**Kick-off memo: pocket quadcopter with storage controller**

A consumer brand wants a mini LED quadcopter that beginners can carry in a coat pocket and fly indoors. The hand controller doubles as the aircraft's case, so nothing gets lost or bent. We make it under contract, 200,000 a year, in the brand's colours.

**Aircraft**
- At most 70 x 70 mm over the rotors, 25 mm high and 20 g.
- Hovers for 6 minutes (0.1 h) on one 3.7 V lithium cell, drawing 3.9 W.
- Full thrust at least 1.5 times its weight.
- Lights that tell front from rear.
- Provision for clip-on rotor guards, which will be designed later.
- Survives a 2 m fall onto a wooden floor.
- Charges within an hour from the brand's existing USB lead: keyed two-pin plug, 1.25 mm pitch, 0.2 A.

**Controller**
- At most 130 x 85 x 50 mm, sticks included. Controller with cells and aircraft together: at most 150 g.
- Two thumb sticks and eight single-press functions.
- Runs on AAA cells (IEC LR03) that the user buys.
- Radio reach 30 m in the open, at 2.4 GHz.
- The aircraft must be visible when stowed and must not rattle out in a pocket.

**Safety**
EN 71-1 and EN 62115 apply. The battery cover must need a tool, and any loose fastener must stay with it.

**Cost**
USD 9 ex works, without AAA cells. The brand sells on price, so piece count, tooling and assembly minutes all matter.

**Our means**
We are a general toy and small-electronics maker. We have a toolroom, presses, plastics and rubber moulding, wire forming, die casting, foam cutting, printing, board assembly and packing lines. Our usual suppliers cover motors, cells, fasteners, switches, extrusions, textiles and machined parts.

Please come back with a layout, the main choices and their reasons, and a verdict on each target above.

**Design reasoning**

**What the brief fixes**

Six minutes at 3.9 W is 0.39 Wh, or 105 mAh at 3.7 V. I plan on a 15 g aircraft, so each rotor must lift 15 x 9.81 / 4 = 37 mN in the hover. The aircraft's height and rotor span then set the controller's size.

**Lifting 15 g within 70 mm**

1. *Rotor size.* The motors stand on a 32 mm square with 30 mm propellers: 62 mm over each side, with 2 mm between discs. The limit would allow 34 mm discs on a 36 mm square, with about 12% less ideal power (30/34). But the stowed blades would then need a lid 4 mm longer on each side. It would reach x = 37.6 mm, over the inner buttons, whose edges lie at 35.9 mm.

2. *Drive.* Each propeller is pressed straight onto a bought 6 x 12 mm brushed coreless motor. Brushless motors would last longer, but each needs a three-phase driver, where a brushed one needs a single MOSFET. Gearing adds a gear pair and a second shaft at every corner. The USD 9 aim rules out both.
   - Hover takes about 0.15 mN m at 32,000 rpm, against 0.2 rated.
   - Full throttle takes 0.37 mN m at 46,000 rpm. Thrust grows with speed squared: (46/32)² = 2.1 times the hover.
   - Full throttle is above the motor's rating, so it is for bursts only. Coil heat grows with torque squared: full throttle makes (0.37 / 0.2)² = 3.4 times the rated heat, the hover (0.15 / 0.2)² = 0.56 times. Long climbs could overheat the motors and burn someone, so the processor allows 5 s above the rating and then holds the motors to it. Each second is earned back by 6 s of hover, where 2.4 / 0.44 = 5.5 s would do.
   - The rated heat is 0.36² x 1.4 = 0.18 W, so a burst adds 5 x 2.4 x 0.18 = 2.2 J. That warms the rotor's 0.42 g, mostly copper, by about 14 K.

3. *Propellers.* They are polypropylene, which bends in a crash where a stiffer plastic would crack. Diagonal pairs turn alike, so yaw comes from speed differences alone. The blades are about 0.8 mm thick over most of their length, with 0.22 mm edges so that the mould fills. Thinner blades would fly better.

4. *Cell.* A 110 mAh pouch cell covers the 105 mAh only if it yields 105 / 110 = 95% of its rating at 1.05 A, which isn't shown yet. At 30C it can give 3.3 A; full throttle takes 2.9 A. A larger cell would buy time but add weight to every hover. The brand's lead charges it at 0.2 A, or 1.8C, which a cell made for 1C would not allow. This one is specified for charging at 2C, or 0.22 A.

**Two shells that do all the holding**

5. *Motor mounts.* The canopy's collars grip the motor cans, with 0.06 mm interference over the top 3 mm. A lip above each can takes the thrust. The lower shell's cups stop 0.2 mm short of the cans, so a long motor can't hold the shells apart.

6. *Board and cell.* The X-shaped flight board is clamped between the shells' screw bosses, so it needs no screws of its own. The cell lies below it, under a 2 mm foam pad squeezed to 1.4 mm. Parts over the cell's thick portion are at most 0.6 mm high, which leaves 0.8 mm for swelling.

7. *Closing one way only.* Two lugs on the lower shell enter the canopy's tail notch. Turned wrongly, they hold the shells 2.6 mm apart at that end. The screws bite only 2.4 mm, so the two beside the lugs can't catch.

8. *Lights and guards.* An LED under each arm shines through a hole of about 1.2 mm, one colour in front and another behind. Each cup carries a bridge with a slot about 2.9 mm wide for a later guard.

**A controller that is also a hangar**

9. *Where the aircraft goes.* It stands in a bay between the sticks, under a clear lid, with part of the cell compartment beneath it. Cells in front of the bay make the case too long. From the far rim, past the hinge, to the bay's near edge is 50.3 mm; 32.4 mm of cells and two 1.6 mm walls bring that to 85.9 mm, over the 85 mm. Cells in the grips would need two doors and two captive screws. Stacked, the bay floor lies at 17 mm and the lid's top at 39 mm, with 1.1 mm over the hubs. The blades are turned crosswise before the lid shuts.

10. *Lid hinge.* A steel rod adds a piece, and its side holes would need two slides in the front housing's mould. Instead the lid has moulded 3 mm pins that slide under hoods. A post on the rear housing then rises behind each pin and locks it in at every angle. The lid is polycarbonate, because it must be clear and its latch bends at each use.

11. *Sticks and buttons.* The sticks are bought spring-centred modules under domed caps. The caps' stems meet the round holes in the face at about 25 degrees, which spares the modules. The eight buttons sit on 15 mm tall tactile switches, so all electronics stay on one board.

12. *Supply.* Three AAA cells give 4.5 V for the 3.3 V rail. Two would give 3.0 V and need a step-up converter. Coil springs press each cell with 2.7 to 4.5 N over the range of cell lengths.

13. *Battery door.* Two tongues hook in and one screw closes it. The screw's 2 mm thread is driven once through a 1.7 mm hole and then turns there on a 1.4 mm waist, so it stays with the door.

**Wiring and stopping**

14. Motors and flight cell are soldered to the board, as plugs would cost weight and money. The controller's cells use a keyed plug on 95 mm leads, so the housings can lie open side by side. Both radios use wire antennas; a quarter wave at 2.4 GHz is 31 mm.

15. A jammed motor draws 3.7 V / 1.4 ohm = 2.6 A, or 4.2 / 1.4 = 3.0 A from a full cell, through a 3.6 A MOSFET. The processor cuts the motors off after 20 ms of excess current. The aircraft's slide switch removes the gate drive, so it needn't carry motor current.

16. A thermistor under the flight board watches the cell in the air, but not while it charges, and an overheated cell could burn someone. The charging line therefore has its own cut-off: a temperature switch 0.6 mm high, under the board and over the cell's edge. It is fed from the charging socket and opens a MOSFET in that line at 40 °C. Such cells may usually be charged up to 45 °C; the 5 °C between allow for a board that stays cooler than the cell.

**Making**
- Shells, housings, door, caps, buttons and power slider: ABS, injection moulded, in colours still to be matched to the brand's. At 200,000 a year the tools pay back, and every opening is shaped to do without slides.
- Propellers: polypropylene, injection moulded. Lid: polycarbonate, injection moulded and polished.
- Cell contacts: 0.3 mm brass C260, stamped and nickel plated. Springs: coiled steel, nickel plated.
- Boards: FR4, four layers in the aircraft and two in the controller.
- Foam pads: die cut.
- Bought: motors, cells, the barometer that senses height, stick modules, switches, connectors, LEDs and screws.

**Assembly and service**
1. Populate and test the flight board, then solder on the motors and cell.
2. Stick the barometer's foam shield into the canopy. Push in the motors as the board drops onto its two pins.
3. Fold the cell over, close the lower shell, drive four screws and press on the propellers.
4. Slide the lid's pins under their hoods. Fit the controller board with its caps, buttons and slider.
5. Snap the contacts into the rear housing, plug in the supply and close with four screws.
6. Fit AAA cells and the door, pair and test, then take the cells out, as the user buys them.

Propellers pull off by hand. A motor or flight cell needs a soldering iron.

**Check against the brief**

| Target | Verdict |
|---|---|
| Aircraft 70 x 70 mm, 25 mm high | Met: 62 x 62 and 20.1 mm |
| Aircraft 20 g | 15 g estimated; to be weighed |
| 6 min at 3.9 W | To be tested: 110 mAh / 1.05 A = 6.3 min to empty, with almost no reserve |
| Thrust 1.5 times weight | About 2.1 estimated in bursts of up to 5 s, and 0.2 / 0.15 = 1.3 at the motors' rated torque; to be tested. If the brand wants 1.5 for longer than 5 s, the motors must be rated for 1.5 x 0.15 = 0.23 mN m |
| Lights, front from rear | Two LED colours; to be tested in flight |
| Guards | Slots provided; fit to be tested once a guard exists |
| 2 m fall | To be tested |
| Charge within 1 h | 110 mAh / 0.2 A = 33 min plus taper, once the cell is below 40 °C; to be tested |
| USB lead | Keyed two-pin socket, 1.25 mm pitch, as asked. Key and polarity are to be checked on a sample lead. The brand must confirm that its USB plug holds a 4.2 V lithium charger; otherwise the flight board needs one |
| Controller 130 x 85 x 50 mm | Met: about 113 x 75 x 41.5 mm |
| 150 g together | 130 g estimated; to be weighed |
| Two sticks, eight functions | Met: two stick modules, two large and six small buttons |
| AAA cells | Met: three |
| 30 m reach | To be tested |
| Visible and held when stowed | Clear lid with latch; pocket hold to be tested |
| Door needs a tool, screw stays with it | Tool: met. The thread overlaps its hole by only 0.15 mm a side, so the screw's hold is to be tested |
| EN 71-1, EN 62115 | To be tested, first for the motors' heat after repeated bursts and the cell's heat when its charge is cut off, then for fingers in the bare rotors; if those hurt, guards must come in the box |
| USD 9 | Not costed: parts, tools and assembly minutes must be priced before release; served by brushed direct drive, moulds without slides and shells that clamp the board |

Weak spots still open: flight time has no margin, and the thick blades cost some of it. If the test gives less than 6 minutes, the blades must get thinner or the cell larger before the tools are cut.

design.py (build123d, millimetres) builds the pieces and their assembly, and ends with product, the parts list, where each made piece names the folder of its shop programs. Its other words: bodies: what moves as one, the first standing still; joins: how the copies of a body hold; joints: a tree, each at 0 in the pose drawn; after: joints that move first; holds_by: the pair that keeps a setting, or hand, or load; loose: taken away before the rest moves; flexible: thin and springy; stops: copies that meet at the end of a range; cables: drawn only; order: each copy with the way it comes from, and how far; show: about six seconds of the product at work; limbs: a latch, tab or flap that bends as part of its piece; yearly: how many are made in a year; spec: the ratings, loads, sizes and flows of such a product; turn: leaves its place by turning; drives: what moves each axis; balances: it walks, flies, swims or balances. Part 1 of 2:

FILE: design.py
import functools
import math

from build123d import *

# ---- Aircraft: z from the soles of its feet, nose toward -y ----
SPACING = 32  # motor to motor
POD_R = SPACING / math.sqrt(2)
SEAM = 8.5  # canopy on lower shell
SKIN = 1
DRAFT = 1.5
WAIST, FLANK_R = 10, 17  # half width between the arms, and radius of the hollow sides
CROWN, DOME_R, LEAN_R, SHOULDER_R = 16.2, 47, 24, 1.5
POD_D, COLLAR_STEP, COLLAR_TOP, EYE_D, NECK_EDGE = 8.6, 12, 14.7, 3.8, 1.3
NECK_D, CUP_D = 7.9, 8.1  # a full wall round the motor
WINDOW_W, WINDOW_ANGLES = 1.8, (68, 137, -137, -68)  # open at the top, so that the mould needs no slides
RIB_ANGLE, RIB_W, RIB_R, RIB_TOP = 41, 1, 4.45, 13.6
BAND_Z, BAND_EDGE = 6.9, 0.8
FOOT_W, FOOT_H, FOOT_IN, SOLE_R, CLAW_W, CLAW_TOP = 1.9, 1.7, 2.2, 3.5, 3.9, 3.7
BRACKET_W, BRACKET_GAP, BRACKET_IN, BRACKET_R, BRACKET_Z, BRIDGE_Z, BRIDGE_TOP = 5.2, 2.9, 4.65, 5.7, 5.2, 8.1, 9.2  # the socket for a guard
DUCT_W, DUCT_R, DUCT_Z = 1.6, 4.1, 4.4  # way of the motor leads up the cup
# Belly: z, half width, half length, centre and radius of the corner that runs out into the arm, and the shares of the wall upward and inward
BELLY = [(0.4, 7.3, 8.3, 5.9, 6.9, 1.5, 1, 0.25), (0.95, 8.3, 9.3, 6.4, 7.4, 1.95, 0.7, 0.7), (2, 8.75, 9.75, 6.55, 7.55, 2.25, 0.4, 1), (3.8, 8.9, 9.8, 7.3, 8.1, 2.3, 0.8, 1),
         (5.5, 9.1, 9.83, 9.1, 9.5, 2.3, 1, 1), (6.6, 9.3, 9.85, 11.1, 11.3, 2.05, 1, 1), (7.5, 9.5, 9.87, 12.7, 12.7, 1.85, 1, 1)]
VENT_Y, VENT_L, VENT_TOP = 2, 2.6, 3.6  # two vents low in each side of the belly
SCREW_R, SCREW_D, SCREW_L, SCREW_SEAT = 13.5, 1.2, 6, 7  # one blunt screw in each arm, two diameters deep in the canopy
SCREW_HOLE, SCREW_PILOT, SCREW_WELL, WELL_Z, POST_W = 1.4, 0.95, 2.5, 6, 1.8
LAMP_R, LAMP_HOLE_R, LAMP_HOLE = 16.3, 16.6, 1.2  # an LED under each arm, and its opening
PORT_W, PORT_TOP = 4.8, 14.3  # notch in the tail for switch and charging socket
KEY_X, KEY_W, KEY_H = 2.9, 1.1, 2.6
DOWEL_R, DOWEL_D, DOWEL_HOLE = 11.3, 0.9, 1  # the board sits on a pin in each front arm

MOTOR_D, MOTOR_L, SHAFT_D, SHAFT_L = 6, 12, 0.8, 4.3  # 0612 coreless motor
MOTOR_Z = FOOT_H
MOTOR_TOP = MOTOR_Z + MOTOR_L
MOTOR_PLAY = 0.2  # above the cup's seat, so that a long motor doesn't hold the shells apart
CAN_T, CAP_H, NOSE_D, NOSE_H, BUSH_D, BUSH_L, TUBE_BORE = 0.2, 1, 2.4, 0.4, 1.7, 1.4, 1.1  # inside of the motor
MAGNET_D, MAGNET_Z, MAGNET_TOP, COIL_D, COIL_T, COIL_Z, COMMUTATOR_D = 4, 3.9, 10.6, 5.3, 0.5, 2.3, 1.4

HUB_Z, HUB_D, HUB_H, BULB_D, BULB_Z, BLADE_Z = 14.5, 2.6, 5.6, 3.1, 2.9, 4
BLADE_EDGE, CAMBER = 0.22, 0.05
# Aerofoil: share of the chord from the trailing edge, and of the swell from the edge to full thickness
FOIL = [(0, 0), (0.12, 0.55), (0.3, 0.93), (0.55, 1), (0.8, 0.97), (0.94, 0.6), (1, 0)]
SOCKET_PLAY, CRUSH, BUTTON_CRUSH = 0.03, 0.045, 0.035  # a socket clears its shaft, and grips it by ribs that give
BLADE = [(0.6, 2, 30, 1), (2.2, 2.4, 29, 0.95), (4, 3.3, 26, 0.85), (6.5, 4.2, 22, 0.8), (9, 4.6, 19, 0.8), (11.5, 4.4, 16, 0.8),
         (13.3, 3.5, 15, 0.8), (14.4, 2.3, 14, 0.7), (15, 0.8, 14, 0.5)]
# Rotor: direction of its arm, angle of its blades, and its turn (1: anticlockwise from above)
ROTORS = {"front left": (-45, 34, -1), "front right": (-135, 143, 1), "rear right": (135, 38, -1), "rear left": (45, 135, 1)}

BOARD_Z, BOARD_T, BOARD_INSET, BOARD_TIP, BOARD_TAIL = 9.8, 0.8, 1.3, 17.5, 9.1  # flight board
BOARD_TOP = BOARD_Z + BOARD_T
MOTOR_PAD_R, MOTOR_PAD_Y, MOTOR_HOLE = 11, 1.3, 0.6  # holes for the leads, along and across the arm
CELL_PADS, CELL_HOLE, ANTENNA_PAD, LEAD_D, CELL_LEAD_D = ((-7.4, 0.9), (7.4, 0.9)), 0.8, (7, -6.6), 0.45, 0.7
CELL_W, CELL_L, CELL_T, CELL_TAIL, CELL_TAIL_T = 15, 17, 7, 4, 5.8  # 701515 pouch at its largest, 2 longer for the protection under its taped end
CELL_CORNER, CELL_EDGE = 1, 0.8
CELL_Z = BELLY[0][0] + SKIN
PAD_W, PAD_L, PAD_T, PAD_Y = 13, 11, 2, -1.5  # bears the cell on the board, whose parts there are 0.6 high at most and leave it 0.8 to swell
SOCKET_W, SOCKET_L, SOCKET_H, SOCKET_Y, SOCKET_PITCH = 4.25, 4.2, 3.4, 9, 1.25  # two-pin 1.25 mm charging socket
SOCKET_TAB_X, SOCKET_TAB_Y = 2.7, -1.8  # its two solder tabs
SLIDER_W, SLIDER_L, SLIDER_H, SLIDER_Y, SLIDER_KNOB, SLIDER_TRAVEL = 6.7, 2.6, 1.4, 7.25, (1.3, 2.5), 1.5  # slide switch of the PCM12 pattern, its long knob 1 proud of the tail
PEG_PITCH, PEG_D, PEG_H, PEG_HOLE = 3, 0.75, 0.5, 0.9  # its two locating pegs
BARO_AT, BARO_SIZE = (-5.2, 5.6), (2.5, 2, 1)
HEAT_AT, HEAT_SIZE = (7.4, -4), (1.6, 1.6, 0.6)  # temperature switch of the charging line, beside the pad and over the cell's edge
FOAM_W, FOAM_T, FOAM_R, FOAM_Z, FOAM_TILT = 3.5, 4, 0.5, 11.2, 7  # stuck to the roof, and squeezed with its bare side on the barometer's vent

# ---- Controller: origin on its back, under the middle of the bay ----
CONTROLLER_AT = (15, -92, 0)
FACE, SPLIT, WALL = 31, 15, 1.6  # depths
# Right half of the outline: each corner as x, y, radius, at the rim and at the edge of the face
RIM = [(30.5, 25.6, 4), (36, 28.3, 9), (50, 27, 14), (57.8, 17, 6), (54.4, 11.5, 4), (54.6, -29, 10), (55.5, -33, 8), (55.3, -45.2, 8.5), (32, -46.8, 4), (28.6, -44.3, 4)]
BROW = [(31, 25.3, 4), (37.5, 25.8, 9), (46.5, 23, 12), (54.4, 16, 5), (52.8, 11, 4), (52.8, -26, 10), (53.3, -30, 8), (53.2, -35.8, 3), (33.5, -39.4, 3), (30, -35.2, 3)]
SWELL = [(15, 0), (19, 0.02), (23, 0.1), (26, 0.27), (28.3, 0.52), (30, 0.8), (31, 1)]  # z, and share of the way from rim to brow
# The face rises into its corners: the foot of each hump as x, y, radius, and how far its crest lies off that
HUMPS = [([(37, 21.6, 0.5), (45.5, 20.4, 8), (49, 17.2, 10), (57, 14, 1), (57, 30, 1), (37, 30, 1)], (0.6, 1.4)),
         ([(31, -45, 1), (57, -45, 1), (57, -31, 1), (31, -33, 2)], (1.5, -3))]
HUMP_H = 1
BACK_SCALE, BACK_SWELL = (0.94, 0.92), [(15, 0), (11, 0.02), (7, 0.1), (4, 0.27), (2, 0.5), (0.7, 0.78), (0, 1)]
GUIDES, GUIDE_L, GUIDE_T, GUIDE_H = [(53, -2), (53, -20), (42, 25.5), (18, -42.5)], 5, 1.2, 1.6  # tabs that locate the front housing on the rear one
PANEL = [(50.6, 8, 2), (50.6, -25.6, 2)]
PANEL_Z = FACE - 0.5
BAY = [(22.5, 22.2, 1.8), (22.5, 12.6, 1.8), (13.3, 10, 10.3), (13.3, -10, 10.3), (22.5, -12.6, 1.8), (22.5, -22.2, 1.8)]
BAY_Z, FLOOR_T = 17, 1.5  # depth
POCKET_W, POCKET_L, POCKET_DEPTH, RECESS_D, RECESS_DEPTH, PIP_Y, PIP_D = 20, 21, 1.4, 8, 0.4, -19.5, 3.5
SCOOP_Y, SCOOP_HALF, SCOOP_R, SCOOP_DEPTH = -30.2, 29, 5, 1.7
STICK_X, STICK_HOLE, RING_D, RING_TOP = 35, 16.8, 21.4, FACE + 0.8
PIVOT_Z, BALL_R, BALL_T, BALL_SKIRT, HEM, STICK_TILT = 22, 12.3, 1.2, 67, 0.6, 25
STEM_D, STEM_TOP, CROWN_TEETH = 6.8, 19, 12  # height
MODULE_W, MODULE_TOP, POT_T, POT_D, POT_PITCH, POT_PIN_R, MODULE_LEG = 13, 4, 2.7, 9, 2.5, 8, (6, 5)  # 16 mm stick module
LEVER_D, LEVER_FLAT, LEVER_TOP, SOCKET_Z, TRUNNION_D = 3, 1, 12, 6.5, 1.6
LARGE_D, SMALL_D, BUTTON_TOP, BUTTON_GAP, BUTTON_TRAVEL = 7, 5, FACE + 1.8, 0.25, 0.25  # height and travel
FLANGE_W, FLANGE_GAP = 0.7, 0.5  # the gap keeps the face from pressing a tall switch
LARGE_AT, SMALL_AT = [(43.5, 16)], [(46.7, -12.3), (46.7, -20), (38.4, -20)]
TACT_W, TACT_H, TACT_LEG, PLUNGER_D, PLUNGER_TOP, PLUNGER_GRIP = 4.5, 3, (2.6, 1.6), 2.5, 15, 2.5  # 4.5 x 4.5 x 15 tactile switch
LID = [(33.6, 23.6, 4), (33.6, 13.3, 4.5), (15.7, 8.2, 10.3), (15.7, -8.2, 10.3), (33.6, -13.3, 4.5), (33.6, -25.2, 5)]
LID_T, LID_TOP, LID_EDGE, LID_SWING, REST_ANGLE = 1.2, 39, 2, 160, 30  # height
HINGE_Y, HINGE_Z, HINGE_D, HINGE_X, HINGE_WEB, HINGE_PLAY = 23.4, FACE + 1.2, 3, 36.8, 2.4, 0.1
LUG_X, HOOD_Y, HOOD_W, HOOD_T = 34, HINGE_Y - 0.8, 3.8, 1.1  # each pin slides from the near side under the hood of a lug
KEEPER_X, KEEPER_T, KEEPER_W = 36.1, 1.5, 1.9  # a post of the rear housing then rises behind it and shuts it in at every angle; its tip stands in the face, and spares the mould two slides
KEEPER_Y = HINGE_Y - HINGE_D / 2 - HINGE_PLAY - KEEPER_W / 2
LATCH_W, LATCH_SLIT, LATCH_ROOT, NOTCH_W = 7.4, 1, -22, 10.6
LATCH_Z, HOOK_Z, BARB, LATCH_BEND = 27.4, FACE - WALL - 0.25, 0.75, 6
LID_TAB_Y, LID_TAB_L, LID_TAB_H = -18.7, 3, 1.5
LED_Y, LED_D, LED_PITCH = 14.8, 3, 2.54
MAIN_Z, MAIN_T, MAIN_WINDOW = 13.9, 1.2, (24.4, 25.4)  # controller board
MAIN = [(51, 21.5, 4), (51, -40, 6)]
PIN_D, PIN_HOLE = 0.7, 0.9  # leads, and their holes in it
MAIN_TOP = MAIN_Z + MAIN_T
CASE_SCREWS, BOARD_SCREWS = [(47.5, 9.3), (44, -30)], [(29, 17.5)]
SUPPLY_AT, PH_PITCH, PH_HOLE, PH_SIZE, PH_OFFSET, PH_WALL, PH_MATED = (34, -14), 2, 0.75, (5.9, 4.5, 6), 0.55, 0.5, 8  # JST PH two-pole socket and plug under the board
CASE_SCREW_D, CASE_PILOT, CASE_HOLE, CASE_WELL, BOSS_D, CASE_SEAT = 2, 1.6, 2.3, 4.3, 4, MAIN_Z - 2
CASE_SCREW_L, SHORT_SCREW_L = 10, 8
POWER_AT, POWER_SIZE, POWER_KNOB, POWER_TRAVEL, POWER_WELL = (19, 14.5), (9.1, 3.6, 3.5), (1.5, 4), 2, (20, 12, 2)  # MSS22D18 slide switch, and its dish in the back
THUMB_L, THUMB_W, THUMB_Z, THUMB_GAP, THUMB_FLANGE, THUMB_GRIP = 5, 4.4, 0.2, 0.25, (10.4, 6.8, 1.2), 3  # the slider on its knob ends just under the back's face
SOUND_AT, SOUND_PITCH, SOUND_D = (-34.5, -28), 3.4, 2
AAA_D, AAA_L, AAA_NUB_D, AAA_NUB = 10.3, 44.3, 3.7, 1.2  # IEC LR03 cell
CELLS_Y, CELLS_Z, CELLS_PITCH, HOLD_X, HOLD_ROOF, HOLD_WALL = -18, 6.85, 10.8, 25.4, 12.2, 1.3  # cell compartment
DOOR_T, DOOR_LAP, DOOR_SCREW_Y, DOOR_CUP_D, DOOR_CUP_H, DOOR_SEAT, DOOR_TONGUE_X, DOOR_TONGUE_W = 1.5, 1.2, 21.5, 6.6, 3, 1.8, 12, 6
DOOR_HOLE, DOOR_WAIST_D, DOOR_WAIST_L = 1.7, 1.4, 5.5  # the door's screw is driven through this hole once, and then turns in it on its waist
NAIL_W, NAIL_L, NAIL_DEPTH = 6, 8, 2.4  # notch that lets a nail under the door's ear
STRIP_T, STRIP_W, STRIP_H, STRIP_R, TAG_W, TAG_H, DIMPLE_D, DIMPLE_H = 0.3, 9.4, 10.3, 0.3, 2, 1.2, 2.6, 0.8  # cell contacts
TANG_W, TANG_L, TANG_ANGLE, END_TANG_X = 1.4, 7.5, 5.5, -3.3  # each contact's barb stands 0.7 off, and snaps 0.3 to 0.6 over the ledge of a window
STRIP_Z, TAG_Y = CELLS_Z - STRIP_H / 2, CELLS_PITCH + (STRIP_W - TAG_W) / 2
SPRING_D, SPRING_WIRE, SPRING_COILS, SPRING_FREE = 5.3, 0.5, 4, 8  # 2.7 to 4.5 N on cells of 43.3 to 44.5
SPRING_L = 2 * (HOLD_X - STRIP_T) - DIMPLE_H - AAA_L
SUPPLY_LEAD_D, RADIO_PAD = 0.8, (24, -37)  # leads, and the foot of the controller's antenna

ABOVE = (Align.CENTER, Align.CENTER, Align.MIN)
BELOW = (Align.CENTER, Align.CENTER, Align.MAX)


def lean(height, angle=DRAFT):
    return height * math.tan(math.radians(angle))


def turned(points, rounds=()):
    """A solid of revolution about z through (radius, z) points; rounds: (index of a point, radius)."""
    with BuildPart() as solid:
        with BuildSketch(Plane.XZ) as half:
            with BuildLine():
                Polyline(*points, close=True)
            make_face()
            for index, radius in rounds:
                fillet(half.vertices().sort_by_distance(points[index])[0], radius)
        revolve(axis=Axis.Z)
    return solid.part


def peg(d, z0, z1, angle=DRAFT):
    """A round boss or core pin, d across at z0 and slimmer toward z1."""
    return turned([(0, z0), (d / 2, z0), (d / 2 - lean(abs(z1 - z0), angle), z1), (0, z1)])


def pad(w, l, z0, z1, r=0, at=(0, 0), angle=DRAFT):
    """A block or pocket, w by l at z0 and smaller toward z1."""
    less = lean(abs(z1 - z0), angle)
    with BuildPart() as solid:
        for z, inset in ((z0, 0), (z1, less)):
            with BuildSketch(Plane.XY.offset(z)), Locations(at):
                if r:
                    RectangleRounded(w - 2 * inset, l - 2 * inset, r - inset)
                else:
                    Rectangle(w - 2 * inset, l - 2 * inset)
        loft(ruled=True)
    return solid.part


def crush_ribs(d, z0, z1, count=3, crush=CRUSH):
    """Flats in the socket for a shaft of d: they take up the tolerance, and spare the hub."""
    with BuildPart() as ribs:
        with BuildSketch(Plane.XY.offset(z0)):
            Circle(d / 2 + 2 * SOCKET_PLAY)
            RegularPolygon(d / 2 - crush, count, major_radius=False, rotation=180 / count, mode=Mode.SUBTRACT)
        extrude(amount=z1 - z0)
    return ribs.solids()


def both(points):
    """Points of the right half, and their mirror images."""
    return [(way * x, y) for way in (1, -1) for x, y in points]


def on_arms(radius):
    return PolarLocations(radius, 4, start_angle=45)


def on_front_arms(radius):
    return PolarLocations(radius, 2, start_angle=-135, angular_range=180)


# ---- Aircraft pieces ----
@functools.cache
def dome(inset=0.0):
    """The canopy's body without its collars; with an inset, the room inside it."""
    foot, reach = SEAM - bool(inset), POD_R - 2 + inset / 2
    centre = Vector(FLANK_R + LEAN_R, SEAM - lean(LEAN_R))
    side = lambda z: (centre.X - math.sqrt((LEAN_R - inset) ** 2 - (z - centre.Y) ** 2), z)
    roof = lambda r: (r, CROWN - DOME_R + math.sqrt((DOME_R - inset) ** 2 - r * r))
    with BuildPart() as flank:
        with BuildSketch(Plane.XZ):
            with BuildLine():
                ThreePointArc(side(foot), side(COLLAR_STEP), side(CROWN + 1))
                Polyline(side(CROWN + 1), (0, CROWN + 1), (0, foot), side(foot))
            make_face()
        revolve(axis=Axis.Z)
    with BuildPart() as body:
        with BuildSketch(Plane.XZ):
            with BuildLine():
                ThreePointArc(roof(0), roof(reach / 2), roof(reach))
                Polyline(roof(reach), (reach, foot), (0, foot), roof(0))
            make_face()
        revolve(axis=Axis.Z)
        with PolarLocations(WAIST + FLANK_R, 4):
            add(flank.part, mode=Mode.SUBTRACT)
        fillet([e for e in body.edges().filter_by(GeomType.BSPLINE) if e.length > WAIST / 2], SHOULDER_R - inset)
    return body.part


@functools.cache
def collar_room():
    """The motor's bore: a lead-in, then a light grip up to the lip."""
    grip = MOTOR_D / 2 - 0.03
    return turned([(0, SEAM - 1), (grip + 0.3, SEAM - 1), (grip + 0.3, SEAM), (grip + 0.03, SEAM + 0.4), (grip, MOTOR_TOP - 3), (grip, MOTOR_TOP), (0, MOTOR_TOP)], [(5, 0.25)])


def port():
    return [pad(w, 5, SEAM - 1, top, at=(0, WAIST - 1), angle=1) for w, top in ((PORT_W + 0.2, PORT_TOP), (2 * KEY_X + KEY_W + 0.4, SEAM + KEY_H + 0.2))]


def make_canopy():
    r, neck, pilot, tip = POD_D / 2, NECK_D / 2, SCREW_PILOT / 2, SCREW_SEAT + SCREW_L
    with BuildPart() as collar:
        add(turned([(0, SEAM), (r, SEAM), (r - lean(COLLAR_STEP - SEAM, 0.8), COLLAR_STEP), (neck, COLLAR_STEP), (neck - 0.04, COLLAR_TOP), (0, COLLAR_TOP)], [(2, 0.2), (4, NECK_EDGE)]))
        with BuildPart(mode=Mode.PRIVATE) as rib:
            add(pad(RIB_R - MOTOR_D / 2, RIB_W, SEAM, RIB_TOP, at=((RIB_R + MOTOR_D / 2) / 2, 0), angle=0.7))
            fillet(rib.edges().group_by(Axis.Z)[-1].sort_by(Axis.X)[-1], 0.6)
        with Locations(Rot(0, 0, RIB_ANGLE), Rot(0, 0, -RIB_ANGLE)):
            add(rib.part)
        with BuildPart(mode=Mode.SUBTRACT):
            with Locations(*[Rot(0, 0, a) for a in WINDOW_ANGLES]):
                add(pad(2, WINDOW_W + 0.1, COLLAR_TOP + 0.5, COLLAR_STEP + 0.1, at=(MOTOR_D / 2 + 0.6, 0), angle=1))
            add(peg(MOTOR_D - 0.12, COLLAR_STEP, COLLAR_TOP + 1, 1), mode=Mode.SUBTRACT)
    with BuildPart() as bosses:
        with on_arms(SCREW_R):
            add(pad(SCREW_PILOT + 2.2 * SKIN, 4 * SCREW_HOLE, CROWN, BOARD_TOP, angle=0.7))
        with on_front_arms(DOWEL_R):
            add(pad(2, DOWEL_D + 0.4, CROWN, BOARD_TOP, at=(0.35, 0), angle=0.7))
            add(turned([(0, BOARD_Z), (DOWEL_D / 2 - 0.2, BOARD_Z), (DOWEL_D / 2, BOARD_Z + 0.3), (DOWEL_D / 2, BOARD_TOP), (0, BOARD_TOP)]))
        add(dome(SKIN / 2), mode=Mode.INTERSECT)
    with BuildPart() as canopy:
        add(dome())
        with on_arms(POD_R):
            add(collar.part)
        add(dome(SKIN), mode=Mode.SUBTRACT)
        add(bosses.part)
        with on_arms(POD_R):
            add([collar_room(), peg(EYE_D, COLLAR_TOP, MOTOR_TOP, 3)], mode=Mode.SUBTRACT)
        with on_arms(SCREW_R):
            add(turned([(0, BOARD_TOP), (pilot + 0.2, BOARD_TOP), (pilot, BOARD_TOP + 0.2), (pilot, tip + 0.5), (0, tip + 0.5)], [(3, 0.3)]), mode=Mode.SUBTRACT)
        add(port(), mode=Mode.SUBTRACT)
    return canopy.part


def belly_section(z, wx, wy, cx, cy, r):
    """Four round corners, joined by hollow arcs through (wx, 0) and (0, wy)."""
    corner = Vector(cx, cy)
    rx, ry = (((w - c) ** 2 + d * d - r * r) / (2 * (r + c - w)) for w, c, d in ((wx, cx, cy), (wy, cy, cx)))
    a, b = (corner + (centre - corner).normalized() * r for centre in (Vector(wx + rx, 0), Vector(0, wy + ry)))
    tip = corner + ((a + b) / 2 - corner).normalized() * r
    with BuildSketch(Plane.XY.offset(z)) as section:
        with BuildLine():
            for s in (1, -1):
                ThreePointArc((s * a.X, -a.Y), (s * wx, 0), (s * a.X, a.Y))
                ThreePointArc((-b.X, s * b.Y), (0, s * wy), (b.X, s * b.Y))
                for t in (1, -1):
                    ThreePointArc(*[(s * p.X, t * p.Y) for p in (a, tip, b)])
        make_face()
    return section.sketch


@functools.cache
def hull(inset=0.0):
    """The lower shell's body without its cups; with an inset, the room inside it."""
    floor, top, side = BAND_Z + inset, SEAM + bool(inset), FLANK_R + inset
    with BuildPart() as body:
        with Locations((0, 0, floor)):
            Cylinder(POD_R - 2 + inset / 2, top - floor, align=ABOVE)
        with PolarLocations(WAIST + FLANK_R, 4):
            add(turned([(0, floor), (side + lean(SEAM - floor, 3), floor), (side - lean(top - SEAM, 3), top), (0, top)]), mode=Mode.SUBTRACT)
        fillet([e for e in body.edges().group_by(Axis.Z)[0] if e.length > WAIST], max(BAND_EDGE - inset, 0.3))
        loft([belly_section(z + up * inset, wx - inward * inset, wy - inward * inset, cx, cy, r - inward * inset) for z, wx, wy, cx, cy, r, up, inward in BELLY])
    return body.part


@functools.cache
def cup_room():
    """The motor's seat in a cup, and the duct for its leads on the side of the arm."""
    bore, seat = MOTOR_D / 2 + 0.05, MOTOR_Z - MOTOR_PLAY
    with BuildPart() as room:
        add(turned([(0, seat), (bore - 0.02, seat), (bore + 0.05, SEAM - 0.3), (bore + 0.27, SEAM), (bore + 0.27, SEAM + 1), (0, SEAM + 1)]))
        add(pad(DUCT_R + 0.2, DUCT_W + 0.2, SEAM + 1, DUCT_Z, at=(-DUCT_R / 2, 0), angle=1))
    return room.part


def vents():
    return [pad(2.5, VENT_L, 0, VENT_TOP, r=0.5, at=(x, y)) for x, y in both([(CELL_W / 2 + 1.1, VENT_Y), (CELL_W / 2 + 1.1, -VENT_Y)])]


def make_lower_shell():
    r, cup = POD_D / 2, CUP_D / 2
    side = lambda z: (cup - lean(BAND_Z - z, 0.7), z)
    with BuildPart() as bracket:
        add(turned([(0, BRACKET_Z), (BRACKET_R - 0.3, BRACKET_Z), (BRACKET_R, SEAM), (BRACKET_R - 0.02, BRIDGE_TOP), (BRACKET_IN, BRIDGE_TOP), (BRACKET_IN - 0.02, SEAM), (0, SEAM)], [(1, 0.7)]))
        add(pad(POD_D, BRACKET_W, BRIDGE_TOP, BRACKET_Z, at=(r + 1, 0), angle=0.7), mode=Mode.INTERSECT)
    with BuildPart() as slot:
        add(turned([side(BRACKET_Z), (POD_D, BRACKET_Z), (POD_D, BRIDGE_Z), (BRACKET_IN - 0.02, BRIDGE_Z), (BRACKET_IN - 0.02, SEAM), side(SEAM)]))
        add(pad(POD_D, BRACKET_GAP + 0.1, BRACKET_Z, SEAM, at=(r + 1, 0), angle=0.7), mode=Mode.INTERSECT)
    with BuildPart() as claws:
        with Locations(*[Rot(0, 0, turn) for turn in (0, 90, -90)]):
            add([pad(r, CLAW_W, CLAW_TOP, FOOT_H, at=(r / 2 + 1, 0), angle=6), pad(r, FOOT_W, FOOT_H, 0, at=(FOOT_IN + r / 2, 0), angle=4)])
        with Locations((0, 0, CLAW_TOP)):
            Cylinder(POD_D, SEAM, align=ABOVE)
    with BuildPart() as pod:
        add(turned([(0, 0), (SOLE_R, 0), side(FOOT_H), side(BAND_Z), (r - lean(SEAM - BAND_Z), BAND_Z), (r, SEAM), (0, SEAM)], [(1, 0.3), (4, 0.15)]))
        add(claws.part, mode=Mode.INTERSECT)
        add(pad(DUCT_R, DUCT_W + 2.3 * SKIN, BAND_Z + 0.5, DUCT_Z, r=1, at=(-DUCT_R / 2 - 1.1 * SKIN, 0), angle=1))
        add(bracket.part)
        add(slot.part, mode=Mode.SUBTRACT)
    with BuildPart() as bosses:
        with on_arms(SCREW_R):
            add(pad(SCREW_WELL + 2.1 * SKIN, 3 * SCREW_WELL, CELL_Z, SEAM, angle=0.7))
        add(hull(SKIN / 2), mode=Mode.INTERSECT)
        with on_arms(SCREW_R):
            add(peg(SCREW_WELL + 2 * SKIN, SEAM - 1, WELL_Z, 0.7))
            with GridLocations(SCREW_HOLE + 1.2 * SKIN, 0, 2, 1):
                add(pad(1.1 * SKIN, POST_W, SEAM, BOARD_Z, angle=1))  # the board rests on these
    with BuildPart() as shell:
        add(hull())
        with on_arms(POD_R):
            add(pod.part)
        add(hull(SKIN), mode=Mode.SUBTRACT)
        add(bosses.part)
        with on_arms(POD_R):
            add([cup_room(), pad(DUCT_R, DUCT_W, FOOT_H, DUCT_Z, at=(-DUCT_R / 2, 0), angle=1)], mode=Mode.SUBTRACT)
        with on_arms(SCREW_R):
            add([peg(SCREW_WELL + 0.15, 0, SCREW_SEAT, 0.6), peg(SCREW_HOLE, SEAM, SCREW_SEAT, 0)], mode=Mode.SUBTRACT)
        with on_arms(LAMP_HOLE_R):
            add(peg(LAMP_HOLE + 0.1, DUCT_Z, SEAM), mode=Mode.SUBTRACT)
        add(vents(), mode=Mode.SUBTRACT)
        with BuildPart(mode=Mode.PRIVATE) as key:
            add(pad(KEY_W, 2 * SKIN, SEAM, SEAM + KEY_H, at=(KEY_X, WAIST - 0.25), angle=1))
            chamfer(key.edges().group_by(Axis.Z)[-1].sort_by(Axis.X)[-1], 0.3)
            with Locations((0, WAIST + FLANK_R)):
                add(turned([(FLANK_R + 0.02, SEAM), (FLANK_R + SKIN - 0.02, SEAM), (FLANK_R + SKIN - 0.06, SEAM + KEY_H), (FLANK_R + 0.06, SEAM + KEY_H)]), mode=Mode.INTERSECT)
        add([key.part, mirror(key.part, Plane.YZ, mode=Mode.PRIVATE)])
    return shell.part


def blade_line(row, turn, side=0):
    """A blade's mean line from trailing to leading edge, as (y, z); side 1 gives its back, -1 its face."""
    radius, width, angle, thickness = row
    return [(turn * (u - 0.5) * width, BLADE_Z + lean((u - 0.5) * width, angle) + 4 * CAMBER * width * u * (1 - u) + side * (BLADE_EDGE + swell * (thickness - BLADE_EDGE)) / 2) for u, swell in FOIL]


def propeller(turn):
    with BuildPart() as blade:
        for row in BLADE:
            upper, lower = blade_line(row, turn, 1), blade_line(row, turn, -1)
            with BuildSketch(Plane.YZ.offset(row[0])):
                with BuildLine():
                    Spline(*upper)
                    Spline(*lower)
                    Line(upper[0], lower[0])
                    Line(upper[-1], lower[-1])
                make_face()
        loft()
    hub, bulb, bore, depth = HUB_D / 2, BULB_D / 2, SHAFT_D / 2 + SOCKET_PLAY, MOTOR_TOP + SHAFT_L - HUB_Z
    with BuildPart() as prop:
        add(turned([(bore + 0.2, 0), (hub - 0.05, 0), (hub, BULB_Z - 0.4), (bulb, BULB_Z), (bulb, HUB_H), (0, HUB_H), (0, depth), (bore, depth), (bore, 0.3)], [(4, 1.1)]))
        add(crush_ribs(SHAFT_D, 0.5, depth))
        with PolarLocations(0, 2):
            add(blade.part)
    return prop.part


def make_propeller_a():
    return propeller(-1)


def make_propeller_b():
    return propeller(1)


def make_motor_can():
    r, nose, tube = MOTOR_D / 2, NOSE_D / 2, BUSH_D / 2 + 0.15
    with BuildPart() as can:
        add(turned([(r - CAN_T, CAP_H), (r, CAP_H), (r, MOTOR_L), (nose, MOTOR_L), (nose, MOTOR_L + NOSE_H), (tube, MOTOR_L + NOSE_H), (tube, MOTOR_L - CAN_T), (r - CAN_T, MOTOR_L - CAN_T)], [(2, 0.3)]))
    return can.part


def make_motor_magnet():
    """The hollow magnet on the tube that hangs from the can's nose and carries both bushes."""
    bush, tube = BUSH_D / 2, BUSH_D / 2 + 0.15
    with BuildPart() as magnet:
        add(turned([(bush, MAGNET_Z), (MAGNET_D / 2, MAGNET_Z), (MAGNET_D / 2, MAGNET_TOP), (tube, MAGNET_TOP), (tube, MOTOR_L + NOSE_H), (bush, MOTOR_L + NOSE_H),
                    (bush, MOTOR_L + NOSE_H - BUSH_L), (TUBE_BORE / 2, MOTOR_L + NOSE_H - BUSH_L), (TUBE_BORE / 2, MAGNET_Z + BUSH_L), (bush, MAGNET_Z + BUSH_L)]))
    return magnet.part


def make_motor_bush():
    with BuildPart() as bush:
        Cylinder(BUSH_D / 2, BUSH_L, align=ABOVE)
        Hole(SHAFT_D / 2 + 0.02)
    return bush.part


def make_motor_cap():
    """The end cap, with the thrust seat and the two brushes beside the commutator."""
    inner = MOTOR_D / 2 - CAN_T
    with BuildPart() as cap:
        add(turned([(0, 0), (MOTOR_D / 2, 0), (MOTOR_D / 2, CAP_H), (inner, CAP_H), (inner, CAP_H + 0.8), (inner - 0.7, CAP_H + 0.8), (inner - 0.7, CAP_H), (0, CAP_H)], [(1, 0.2)]))
        with Locations((0, 0, CAP_H + 0.3)), PolarLocations(COMMUTATOR_D / 2 + 0.08, 2), Locations((0, 1, 0)):
            Box(0.1, 2.8, 0.4, align=ABOVE)
    return cap.part


def make_motor_rotor():
    """Shaft, commutator and the cup-shaped coil."""
    shaft, coil, top = SHAFT_D / 2, COIL_D / 2, MOTOR_L + SHAFT_L
    with BuildPart() as rotor:
        add(turned([(0, CAP_H + 0.03), (shaft, CAP_H + 0.03), (shaft, CAP_H + 0.2), (COMMUTATOR_D / 2, CAP_H + 0.2), (COMMUTATOR_D / 2, COIL_Z), (coil, COIL_Z), (coil, MAGNET_TOP + 0.4),
                    (coil - COIL_T, MAGNET_TOP + 0.4), (coil - COIL_T, COIL_Z + 0.9), (BUSH_D / 2, COIL_Z + 0.9), (BUSH_D / 2, MAGNET_Z - 0.1), (shaft, MAGNET_Z - 0.1), (shaft, top - 0.1), (shaft - 0.1, top), (0, top)]))
    return rotor.part


def make_flight_board():
    with BuildPart() as board:
        with BuildSketch() as shape:
            Rectangle(2 * BOARD_TIP, 2 * BOARD_TIP, rotation=45)
            with PolarLocations(WAIST + FLANK_R, 4):
                Circle(FLANK_R + BOARD_INSET, mode=Mode.SUBTRACT)
            with Locations((0, BOARD_TAIL)):
                Rectangle(WAIST, 1, align=(Align.CENTER, Align.MAX))  # carries the switch's solder tabs
            with on_arms(SCREW_R):
                Circle(SCREW_HOLE / 2, mode=Mode.SUBTRACT)
            with on_front_arms(DOWEL_R):
                Circle(DOWEL_HOLE / 2, mode=Mode.SUBTRACT)
            with on_arms(MOTOR_PAD_R), GridLocations(0, 2 * MOTOR_PAD_Y, 1, 2):
                Circle(MOTOR_HOLE / 2, mode=Mode.SUBTRACT)
            with Locations((0, SLIDER_Y)), GridLocations(PEG_PITCH, 0, 2, 1):
                Circle(PEG_HOLE / 2, mode=Mode.SUBTRACT)
            with Locations(*CELL_PADS):
                Circle(CELL_HOLE / 2, mode=Mode.SUBTRACT)
        extrude(amount=BOARD_T)
    return board.part


def make_flight_cell():
    with BuildPart() as cell:
        with BuildSketch():
            RectangleRounded(CELL_W, CELL_L, CELL_CORNER)
        extrude(amount=CELL_T)
        fillet(cell.edges().filter_by(Plane.XY), CELL_EDGE)
        with Locations((0, CELL_L / 2, CELL_TAIL_T)):
            Box(CELL_W, 2 * CELL_TAIL, CELL_T, align=ABOVE, mode=Mode.SUBTRACT)
    return cell.part


def make_cell_pad():
    with BuildPart() as foam:
        with BuildSketch():
            RectangleRounded(PAD_W, PAD_L, FOAM_R)
        extrude(amount=PAD_T)
    return foam.part


def make_sensor_foam():
    with BuildPart() as foam:
        with BuildSketch():
            RectangleRounded(FOAM_W, FOAM_W, FOAM_R)
        extrude(amount=FOAM_T)
    return foam.part


def make_barometer():
    with BuildPart() as chip:
        Box(*BARO_SIZE, align=ABOVE)
        with Locations((0.6, 0.4, BARO_SIZE[2])):
            Hole(0.15, 0.3)
    return chip.part


def make_heat_switch():
    """It hangs under the board."""
    with BuildPart() as chip:
        Box(*HEAT_SIZE, align=BELOW)
    return chip.part


def make_charging_socket():
    """Its mouth lies at y = 0 and faces +y."""
    with BuildPart() as socket:
        Box(SOCKET_W, SOCKET_L, SOCKET_H, align=(Align.CENTER, Align.MAX, Align.MIN))
        with Locations((0, 0, 0.4)):
            Box(SOCKET_W - 1, SOCKET_L - 1, SOCKET_H - 0.8, align=(Align.CENTER, Align.MAX, Align.MIN), mode=Mode.SUBTRACT)
        with Locations((0, 1 - SOCKET_L, 0.4)):
            Box(0.8, SOCKET_L - 1.2, 0.4, align=(Align.CENTER, Align.MIN, Align.MIN))  # key
        with Locations((0, 1 - SOCKET_L, SOCKET_H / 2)), GridLocations(SOCKET_PITCH, 0, 2, 1):
            Box(0.3, 2.2, 0.3, align=(Align.CENTER, Align.MIN, Align.MIN))
        with Locations((0, SOCKET_TAB_Y)):
            Box(2 * SOCKET_TAB_X + 0.4, 1.2, 0.2, align=ABOVE)
    return socket.part


def make_flight_switch():
    """It hangs under the board; the knob points to +y."""
    with BuildPart() as case:
        Box(SLIDER_W, SLIDER_L, SLIDER_H, align=BELOW)
        with Locations((0, 0.4, -0.25)):
            Box(SLIDER_KNOB[0] + SLIDER_TRAVEL + 0.04, SLIDER_L, SLIDER_H - 0.5, align=BELOW, mode=Mode.SUBTRACT)
        with GridLocations(PEG_PITCH, 0, 2, 1):
            Cylinder(PEG_D / 2, PEG_H, align=ABOVE)
    return case.part


def make_flight_switch_knob():
    with BuildPart() as knob:
        with Locations((0, 0.45 - SLIDER_L / 2, -0.28)):
            Box(SLIDER_KNOB[0], SLIDER_L - 0.45 + SLIDER_KNOB[1], SLIDER_H - 0.56, align=(Align.CENTER, Align.MIN, Align.MAX))
    return knob.part


def tapping_screw(d, length, tip=0.2):
    """A pan-head screw for plastics, its shank toward -z; tip: the share of d that is left at its end."""
    head, high = 0.95 * d, 0.83 * d
    with BuildPart() as screw:
        add(turned([(0, -length), (tip * d / 2, -length), (d / 2, (1 - tip) * d - length), (d / 2, 0), (head, 0), (head, high), (0, high)], [(5, 0.4 * d)]))
        with Locations((0, 0, high)), PolarLocations(0, 2, angular_range=180):
            Box(d, 0.22 * d, 0.5 * d, align=BELOW, mode=Mode.SUBTRACT)
    return screw.part


def make_shell_screw():
    return tapping_screw(SCREW_D, SCREW_L, tip=0.85)


# ---- Controller pieces ----
def outline(half, z, inset=0.0):
    """A symmetric outline from the corners (x, y, radius) of its right half, listed from far to near."""
    corners = [*half, *[(-x, y, r) for x, y, r in reversed(half)]]
    points, radii = [], []
    for before, (x, y, r), after in zip(corners[-1:] + corners, corners, corners[1:] + corners):
        a, b = (Vector(x, y) - Vector(before[:2])).normalized(), (Vector(after[:2]) - Vector(x, y)).normalized()
        points.append(Vector(x, y) + Vector(a.Y + b.Y, -a.X - b.X) * (inset / (1 + a.dot(b))))
        radii.append(r + math.copysign(1, a.cross(b).Z) * inset)
    with BuildSketch(Plane.XY.offset(z)) as shape:
        Polygon(*points[::-1], align=None)
        for point, radius in zip(points, radii):
            fillet(shape.vertices().sort_by_distance(point)[0], max(radius, 0.2))
    return shape.sketch


def tub(half, z0, z1, inset=0.0, angle=DRAFT):
    """An outline drawn from z0 to z1, and smaller toward z1."""
    with BuildPart() as solid:
        loft([outline(half, z0, inset), outline(half, z1, inset + lean(abs(z1 - z0), angle))], ruled=True)
    return solid.part


@functools.cache
def case(front, inset=0.0):
    """The body of the front or rear housing; with an inset, the room inside it."""
    middle = (RIM[1][1] + RIM[-2][1]) / 2
    edge = BROW if front else [(x * BACK_SCALE[0], middle + (y - middle) * BACK_SCALE[1], r * BACK_SCALE[1]) for x, y, r in RIM]
    swell = SWELL if front else BACK_SWELL
    squeeze = 1 - inset / abs(swell[-1][0] - SPLIT)
    with BuildPart() as body:
        loft([outline([tuple(p + share * (q - p) for p, q in zip(a, b)) for a, b in zip(RIM, edge)], SPLIT + (z - SPLIT) * squeeze, inset + lean(abs(z - SPLIT))) for z, share in swell])
    return body.part


def scoop(more=0.0):
    with BuildPart() as capsule:
        with Locations(Pos(0, SCOOP_Y, FACE + SCOOP_R - SCOOP_DEPTH) * Rot(0, 90, 0) * Rot(0, 0, 180)):
            r = SCOOP_R + more
            with BuildPart(mode=Mode.PRIVATE) as rod:
                with BuildSketch(Plane.XZ):
                    SlotCenterToCenter(2 * SCOOP_HALF, 2 * r, rotation=90)
                    split(bisect_by=Plane.YZ)
                revolve(axis=Axis.Z)
            add(rod.part)
    return capsule.part


def bay(wall=0.0):
    """The aircraft's bay; with a wall, the solid round it."""
    return tub(BAY, FACE, BAY_Z - min(wall, FLOOR_T), -wall)


def pocket(wall=0.0):
    return pad(POCKET_W + 2 * wall, POCKET_L + 2 * wall, BAY_Z, BAY_Z - POCKET_DEPTH - min(wall, FLOOR_T), r=2 + wall, angle=5)


def lid_rest(wall=0.0):
    """The slope behind the hinge on which the open lid lies; with a wall, the solid under it."""
    drop = FACE - BAY_Z
    with BuildPart() as wedge:
        with BuildSketch(Plane.YZ), Locations((HINGE_Y - wall / math.cos(math.radians(REST_ANGLE)), PANEL_Z)):
            Polygon((0, 0), (lean(drop, REST_ANGLE), -drop), (drop, -drop), (drop, 1), (0, 1), align=None)
        extrude(amount=HINGE_X, both=True)
        add(pad(2 * (LUG_X + wall) - 0.2, 2 * drop, FACE + 1, SPLIT, at=(0, HINGE_Y), angle=0.7), mode=Mode.INTERSECT)
    return wedge.part


def humps():
    with BuildPart() as raised:
        for foot, shift in HUMPS:
            with BuildSketch(Plane.XY.offset(FACE)) as shape:
                Polygon(*[corner[:2] for corner in foot], align=None)
                for x, y, radius in foot:
                    fillet(shape.vertices().sort_by_distance((x, y))[0], radius)
            extrude(amount=Vector(*shift, HUMP_H).length * 2, dir=(*shift, HUMP_H))
        mirror(about=Plane.YZ)
        add(tub(BROW, FACE, FACE + HUMP_H, lean(FACE - SPLIT) + 0.05, 35), mode=Mode.INTERSECT)
    return raised.solids()


def latch_notch():
    return pad(NOTCH_W, 5, FACE + 1, LATCH_Z - 0.6, at=(0, LID[-1][1] - 0.2 + 2.5), angle=1)


def tab_slots():
    return [pad(LID_T + 0.5, LID_TAB_L + 0.8, FACE, FACE - WALL, at=at) for at in both([(LID[0][0] - LID_T / 2, LID_TAB_Y)])]


def front_openings():
    """What opens from inside the front housing: stick seats, button holes, the lamp's hole, and a window under each hinge's hood."""
    under, lamp, bore, near = FACE - WALL, LED_D / 2, HINGE_D / 2 + HINGE_PLAY, KEEPER_Y - KEEPER_W / 2 - HINGE_PLAY
    with BuildPart() as openings:
        with Locations(both([(STICK_X, 0)])):
            with Locations((0, 0, PIVOT_Z)):
                Sphere(BALL_R + 0.3, arc_size1=20, arc_size2=50, align=None)
            add(peg(STICK_HOLE, under, RING_TOP, 0))
        for d, places in ((LARGE_D, LARGE_AT), (SMALL_D, SMALL_AT)):
            with Locations(both(places)):
                add(peg(d + 2 * BUTTON_GAP + 0.05, under, FACE, 1))
        with Locations((0, LED_Y)):
            add(turned([(0, SPLIT), (lamp + 0.6, SPLIT), (lamp + 0.6, MAIN_TOP + 1.1), (lamp + 0.15, MAIN_TOP + 1.1), (lamp + 0.15, BAY_Z), (0, BAY_Z)]))
        for way in (1, -1):
            for z, half in ((PIVOT_Z, 1.13), (HINGE_Z + bore, 1)):
                with BuildSketch(Plane.XY.offset(z)), Locations((way * (HINGE_X - 0.8), (near + HINGE_Y + bore) / 2)):
                    Rectangle(2 * half, HINGE_Y + bore - near + 2 * (half - 1))
            loft(ruled=True)
        with BuildSketch(Plane.YZ), Locations((HINGE_Y, HINGE_Z)):
            Rectangle(2 * bore, 2 * bore, align=Align.MIN)
            Circle(bore, mode=Mode.SUBTRACT)
        extrude(amount=HINGE_X + 1, both=True, mode=Mode.SUBTRACT)
    return openings.solids()


def make_front_housing():
    under, bore = FACE - WALL, HINGE_D / 2 + HINGE_PLAY
    with BuildPart() as room:
        add(case(True, WALL))
        add(bay(WALL), mode=Mode.SUBTRACT)
        add(pad(2 * (BAY[0][0] + WALL) - 4, 8, FACE, BAY_Z - FLOOR_T, at=(0, RIM[0][1])), mode=Mode.SUBTRACT)
        add([scoop(WALL), lid_rest(LID_T)], mode=Mode.SUBTRACT)
        with Locations(both(CASE_SCREWS + BOARD_SCREWS)):
            add(peg(BOSS_D + 0.5, FACE, MAIN_TOP, 1), mode=Mode.SUBTRACT)
    with BuildPart() as lug:
        add(pad(HINGE_X + 1.6 - LUG_X, HOOD_W + 0.3, PIVOT_Z, HINGE_Z + bore + HOOD_T, r=0.6, at=((HINGE_X + 1.6 + LUG_X) / 2, HOOD_Y + HOOD_W / 2), angle=0.7))
        add(room.part, mode=Mode.SUBTRACT)
    with BuildPart() as bearing:
        with BuildSketch(Plane.YZ.offset(LUG_X - 1)), Locations((HINGE_Y, HINGE_Z)):
            Circle(bore)
            Polygon((0, -bore), (bore, 0), (bore + 0.04, 3), (-HINGE_D - 0.3, 3), (-HINGE_D - 0.2, -bore), align=None)
        extrude(amount=HINGE_X - LUG_X - 0.7)
    with BuildPart() as housing:
        add(case(True))
        add(room.part, mode=Mode.SUBTRACT)
        add([pocket(WALL), *humps()])
        add(tub(PANEL, FACE + 1, PANEL_Z, angle=10), mode=Mode.SUBTRACT)
        add(tub(LID, FACE + 1, PANEL_Z, -0.6, angle=10), mode=Mode.SUBTRACT)
        add(pad(2 * LUG_X + 1, 7, FACE + 1, PANEL_Z, at=(0, HINGE_Y + 1)), mode=Mode.SUBTRACT)
        add([bay(), pocket()], mode=Mode.SUBTRACT)
        add([scoop(), lid_rest()], mode=Mode.SUBTRACT)
        with GridLocations(SPACING, SPACING, 2, 2):
            add(peg(RECESS_D + 0.3, BAY_Z + 0.1, BAY_Z - RECESS_DEPTH, 10), mode=Mode.SUBTRACT)
        with Locations((0, PIP_Y)):
            add(turned([(0, BAY_Z), (PIP_D / 2, BAY_Z), (PIP_D / 2 - 0.1, BAY_Z + 0.6), (0, BAY_Z + 0.6)], [(2, 0.4)]))
        with Locations(both([(STICK_X, 0)])):
            add(turned([(0, PANEL_Z), (RING_D / 2, PANEL_Z), (RING_D / 2 - 0.7, RING_TOP), (0, RING_TOP)], [(2, 1)]))
        with Locations(both(CASE_SCREWS + BOARD_SCREWS)):
            add(turned([(0, MAIN_TOP), (CASE_PILOT / 2 + 0.3, MAIN_TOP), (CASE_PILOT / 2, MAIN_TOP + 0.5), (CASE_PILOT / 2 - 0.03, MAIN_TOP + 6), (CASE_PILOT / 2 - 0.1, under - 0.2), (0, under - 0.2)]), mode=Mode.SUBTRACT)
        add([*tab_slots(), latch_notch()], mode=Mode.SUBTRACT)
        add(pad(NOTCH_W - 1, 2, LATCH_Z - 0.6, under, at=(0, LID[-1][1] - 0.1)), mode=Mode.SUBTRACT)  # room for the barb
        add([lug.part, mirror(lug.part, Plane.YZ, mode=Mode.PRIVATE)])
        add([bearing.part, mirror(bearing.part, Plane.YZ, mode=Mode.PRIVATE)], mode=Mode.SUBTRACT)
        add(front_openings(), mode=Mode.SUBTRACT)
    return housing.part


def hatch(more, z0, z1):
    """The outline of the battery door with the ear for its screw."""
    with BuildPart() as solid:
        add(pad(2 * (HOLD_X + DOOR_LAP + more), 3 * CELLS_PITCH + 2 * (DOOR_LAP + more), z0, z1, r=1.5 + more, at=(0, CELLS_Y)))
        add(pad(DOOR_CUP_D + 2 + 2 * more, 2 * DOOR_CUP_D + 2 + 2 * more, z0, z1, r=3 + more, at=(0, CELLS_Y + DOOR_SCREW_Y - DOOR_CUP_D / 2)))
    return solid.part


def hold(more=0.0):
    """The room for three cells; with more, the walls round it."""
    return pad(2 * (HOLD_X + more) + 0.3, 3 * CELLS_PITCH + 2 * more + 0.3, 0.5, HOLD_ROOF + more, r=more, at=(0, CELLS_Y), angle=0.7)


def tongue_windows():
    near = CELLS_Y - 1.5 * CELLS_PITCH
    return [pad(DOOR_TONGUE_W + 0.9, 4.3, SPLIT, DOOR_T, at=(x, near - 1.5), angle=1) for x in (DOOR_TONGUE_X, -DOOR_TONGUE_X)]


def barb_windows():
    """One behind each contact: its lower edge is the ledge for the barb, and an end contact's lead leaves through it."""
    return [pad(2.6, 3.2, SPLIT, 2 * DOOR_T, at=(way * (HOLD_X + 0.85), CELLS_Y + way * y), angle=0.7) for way in (1, -1) for y in (TAG_Y, -CELLS_PITCH / 2)]


def power_well(more=0.0):
    return pad(POWER_WELL[0] + 2 * more, POWER_WELL[1] + 2 * more, 0.5 if more else 0, POWER_WELL[2] + more, r=4 + more, at=POWER_AT, angle=30)


def nail_notch(more=0.0):
    return pad(NAIL_W + 2 * more, NAIL_L + 2 * more, 0.5 if more else 0, NAIL_DEPTH + more, r=1.5 + more, at=(0, CELLS_Y + DOOR_SCREW_Y + NAIL_L / 2), angle=5)


def door_boss_bore(more=0.0):
    """Room for the thread of the door's screw when it is undone."""
    return peg(CASE_HOLE + 0.2 + 2 * more, DOOR_CUP_H - 1, DOOR_SEAT + DOOR_WAIST_L + more, 0.7)

def make_rear_housing():
    door_screw, slot, boss_top = (0, CELLS_Y + DOOR_SCREW_Y), HOLD_X - 0.5, DOOR_SEAT + CASE_SCREW_L + 0.7
    with BuildPart() as keeper:
        add(pad(KEEPER_T + 2 * lean(HINGE_Z, 0.6), KEEPER_W + 2 * lean(HINGE_Z, 0.6), 1, HINGE_Z + HINGE_D / 2, at=(KEEPER_X, KEEPER_Y), angle=0.6))
        chamfer(keeper.edges().group_by(Axis.Z)[-1], 0.3)
        add(pad(KEEPER_T, 7, 1, SPLIT, at=(KEEPER_X, KEEPER_Y + 3.5), angle=0.6) & case(False, WALL / 2))
    with BuildPart() as guides:
        with Locations(both(GUIDES)):
            add(pad(GUIDE_L + 0.4, GUIDE_L + 0.4, 0, SPLIT + GUIDE_H, angle=0.7))
        add(tub(RIM, SPLIT + GUIDE_H, 0, WALL + 0.25 + GUIDE_T, 0.7), mode=Mode.SUBTRACT)
    with BuildPart() as room:
        add(case(False, WALL))
        add([hold(HOLD_WALL), hatch(WALL, 0.5, 2 * DOOR_T), power_well(WALL), nail_notch(HOLD_WALL)], mode=Mode.SUBTRACT)
        with Locations(door_screw):
            add([peg(DOOR_CUP_D + 3, 1, DOOR_CUP_H + 1.4), peg(BOSS_D + 1, 1, boss_top)], mode=Mode.SUBTRACT)
        with Locations(both(CASE_SCREWS)):
            add(peg(CASE_WELL + 3, 1, MAIN_Z, 1), mode=Mode.SUBTRACT)
        add(guides.part, mode=Mode.SUBTRACT)
    with BuildPart() as ribs:
        with GridLocations(0, CELLS_PITCH, 1, 2):
            add(pad(AAA_L - 8, 1.2, HOLD_ROOF, HOLD_ROOF - 3, angle=3))
        with PolarLocations(0, 2):
            for y, wide in ((1.5 * CELLS_PITCH, 3), (CELLS_PITCH / 2, 3), (-1.5 * CELLS_PITCH, 3)):
                add(pad(1.15, wide, HOLD_ROOF, STRIP_Z + 3, at=(slot - 0.55, y), angle=0.6))
            add(pad(2, 1.1, HOLD_ROOF, STRIP_Z + 3, at=(HOLD_X - 0.3, CELLS_PITCH / 2), angle=0.6))
    with BuildPart() as housing:
        add(case(False))
        add(room.part, mode=Mode.SUBTRACT)
        add(guides.part & tub(RIM, SPLIT, SPLIT + GUIDE_H, WALL + 0.2, 3))
        add([keeper.part, mirror(keeper.part, Plane.YZ, mode=Mode.PRIVATE)])
        add([hold(), hatch(0.2, 0, DOOR_T), power_well(), nail_notch()], mode=Mode.SUBTRACT)
        with Locations((0, CELLS_Y)):
            add(ribs.part)
        add([*tongue_windows(), *barb_windows()], mode=Mode.SUBTRACT)
        with Locations(door_screw):
            add([peg(DOOR_CUP_D + 0.6, 0, DOOR_CUP_H), door_boss_bore(), peg(CASE_PILOT, DOOR_CUP_H, boss_top, 0)], mode=Mode.SUBTRACT)
        with Locations(both(CASE_SCREWS)):
            add([peg(CASE_WELL + 0.4, 0, CASE_SEAT, 1), peg(CASE_HOLE, CASE_SEAT, MAIN_Z, 0)], mode=Mode.SUBTRACT)
        add(pad(THUMB_L + POWER_TRAVEL + 2 * THUMB_GAP + 0.1, THUMB_W + 2 * THUMB_GAP + 0.1, POWER_WELL[2], POWER_WELL[2] + WALL, r=0.8, at=POWER_AT), mode=Mode.SUBTRACT)
        with Locations(SOUND_AT), GridLocations(SOUND_PITCH, SOUND_PITCH, 3, 3):
            add(peg(SOUND_D, 0, WALL), mode=Mode.SUBTRACT)
    return housing.part


def make_battery_door():
    near = CELLS_Y - 1.5 * CELLS_PITCH - DOOR_LAP
    with BuildPart() as door:
        add(hatch(0, 0, DOOR_T))
        with Locations((0, CELLS_Y + DOOR_SCREW_Y)):
            add(peg(DOOR_CUP_D, DOOR_T, DOOR_CUP_H))
            add([peg(CASE_WELL, 0, DOOR_SEAT), peg(DOOR_HOLE, DOOR_SEAT, DOOR_CUP_H, 0)], mode=Mode.SUBTRACT)
        for x in (DOOR_TONGUE_X, -DOOR_TONGUE_X):
            with BuildSketch(Plane.YZ.offset(x)), Locations((near, DOOR_T)):
                Polygon((0.1, 0), (1.4, 0), (1.2, 1.4), (-1.4, 1.4), (-1.4, 0.6), (-0.8, 0.2), (0.1, 0.2), align=None)
            extrude(amount=DOOR_TONGUE_W / 2, both=True)
    return door.part


def lid_body(inset=0.0, foot=PANEL_Z):
    with BuildPart() as body:
        add(tub(LID, foot, LID_TOP - inset, inset - lean(PANEL_Z - foot)))
        fillet(body.edges().group_by(Axis.Z)[-1], LID_EDGE - inset)
    return body.part


def latch_slits():
    """They run on into the top, which makes the latch a long, soft spring."""
    return [pad(LATCH_SLIT + 0.3, 5, LATCH_Z, LID_TOP + 0.5, r=0.5, at=(way * (LATCH_W + LATCH_SLIT) / 2, LATCH_ROOT - 2.35), angle=0.7) for way in (1, -1)]


def hinge_relief(z0):
    """The lid's wall is cut away below the hinge's axis, as far as its corners reach."""
    return pad(4 * HINGE_X, 40, z0, HINGE_Z, at=(0, LID[0][1] - LID[0][2] - 0.3 + 20))


def make_lid():
    near, hook, side, corner = LID[-1][1], HOOK_Z, LID[0][0], LID[0][2]
    with BuildPart() as bar:
        with BuildSketch(Plane.YZ), Locations((HINGE_Y, HINGE_Z)):
            Circle(HINGE_D / 2)
        extrude(amount=HINGE_X, both=True)
        for way in (1, -1):  # the web that ties each pin to the side wall
            add(pad(2 * (side - 0.15), corner + 1, HINGE_Z, HINGE_Z + way * HINGE_WEB / 2, at=(0, HINGE_Y - (corner + 1) / 2)))
    with BuildPart() as lid:
        add(lid_body())
        add(hinge_relief(PANEL_Z - 1), mode=Mode.SUBTRACT)
        add(bar.part)
        add(lid_body(LID_T, PANEL_Z - 1), mode=Mode.SUBTRACT)
        with BuildSketch(Plane.YZ):
            Polygon((near + LID_T, PANEL_Z), (near, PANEL_Z), (near - 0.03, hook), (near - BARB, hook), (near - BARB, hook - 0.3), (near + 0.15, LATCH_Z), (near + LID_T - 0.08, LATCH_Z), align=None)
        extrude(amount=LATCH_W / 2, both=True)
        add(latch_slits(), mode=Mode.SUBTRACT)
        with Locations(both([(LID[0][0] - LID_T / 2, LID_TAB_Y)])):
            add(pad(LID_T - 0.1, LID_TAB_L, PANEL_Z, PANEL_Z - LID_TAB_H, angle=4))
    return lid.part


def lever_shape(d, z0, z1):
    """The stick's lever, with the flat that clocks its cap."""
    with BuildPart() as lever:
        with BuildSketch(Plane.XY.offset(z0)):
            Circle(d / 2)
            with Locations((LEVER_FLAT + (d - LEVER_D) / 2, 0)):
                Rectangle(d, d, align=(Align.MIN, Align.CENTER), mode=Mode.SUBTRACT)
        extrude(amount=z1 - z0)
    return lever.part


def make_stick_cap():
    """Built about the stick's pivot."""
    stem, inner = STEM_D / 2, BALL_R - BALL_T
    on = lambda r, angle: (r * math.sin(math.radians(angle)), r * math.cos(math.radians(angle)))
    skirt, boss = on(BALL_R, BALL_SKIRT), LEVER_D / 2 + 1.1
    with BuildPart() as cap:
        with BuildSketch(Plane.XZ):
            with BuildLine():
                neck, root, hem = (stem, math.sqrt(BALL_R ** 2 - stem ** 2)), (boss, math.sqrt(inner ** 2 - boss ** 2)), (math.sqrt(inner ** 2 - (skirt[1] - HEM) ** 2), skirt[1] - HEM)
                ThreePointArc(skirt, on(BALL_R, 45), neck)
                Polyline(neck, (stem - 0.2, STEM_TOP - 0.6), (stem - 0.7, STEM_TOP), (stem - 1.4, STEM_TOP), (1, STEM_TOP - 0.7), (0, STEM_TOP - 0.8), (0, STEM_TOP - 2.2),
                         (LEVER_FLAT - 0.15, STEM_TOP - 2.2), (LEVER_FLAT - 0.1, LEVER_TOP), (0, LEVER_TOP - 1), (0, SOCKET_Z), (boss - 0.15, SOCKET_Z), root)
                ThreePointArc(root, on(inner, 45), hem)
                Polyline(hem, (skirt[0] + 0.02, hem[1]), skirt)
            make_face()
        revolve(axis=Axis.Z)
        add(lever_shape(LEVER_D + 2 * SOCKET_PLAY, SOCKET_Z, LEVER_TOP), mode=Mode.SUBTRACT)
        add(crush_ribs(LEVER_D, SOCKET_Z + 1, LEVER_TOP, 5))
        add(turned([(0, SOCKET_Z), (LEVER_D / 2 + 0.3, SOCKET_Z), (LEVER_FLAT - 0.2, SOCKET_Z + 1), (0, SOCKET_Z + 1)]), mode=Mode.SUBTRACT)
        with PolarLocations(stem - 1.05, CROWN_TEETH):
            add(pad(1.3, 0.75, STEM_TOP - 0.7, STEM_TOP + 0.5, angle=8))
    return cap.part
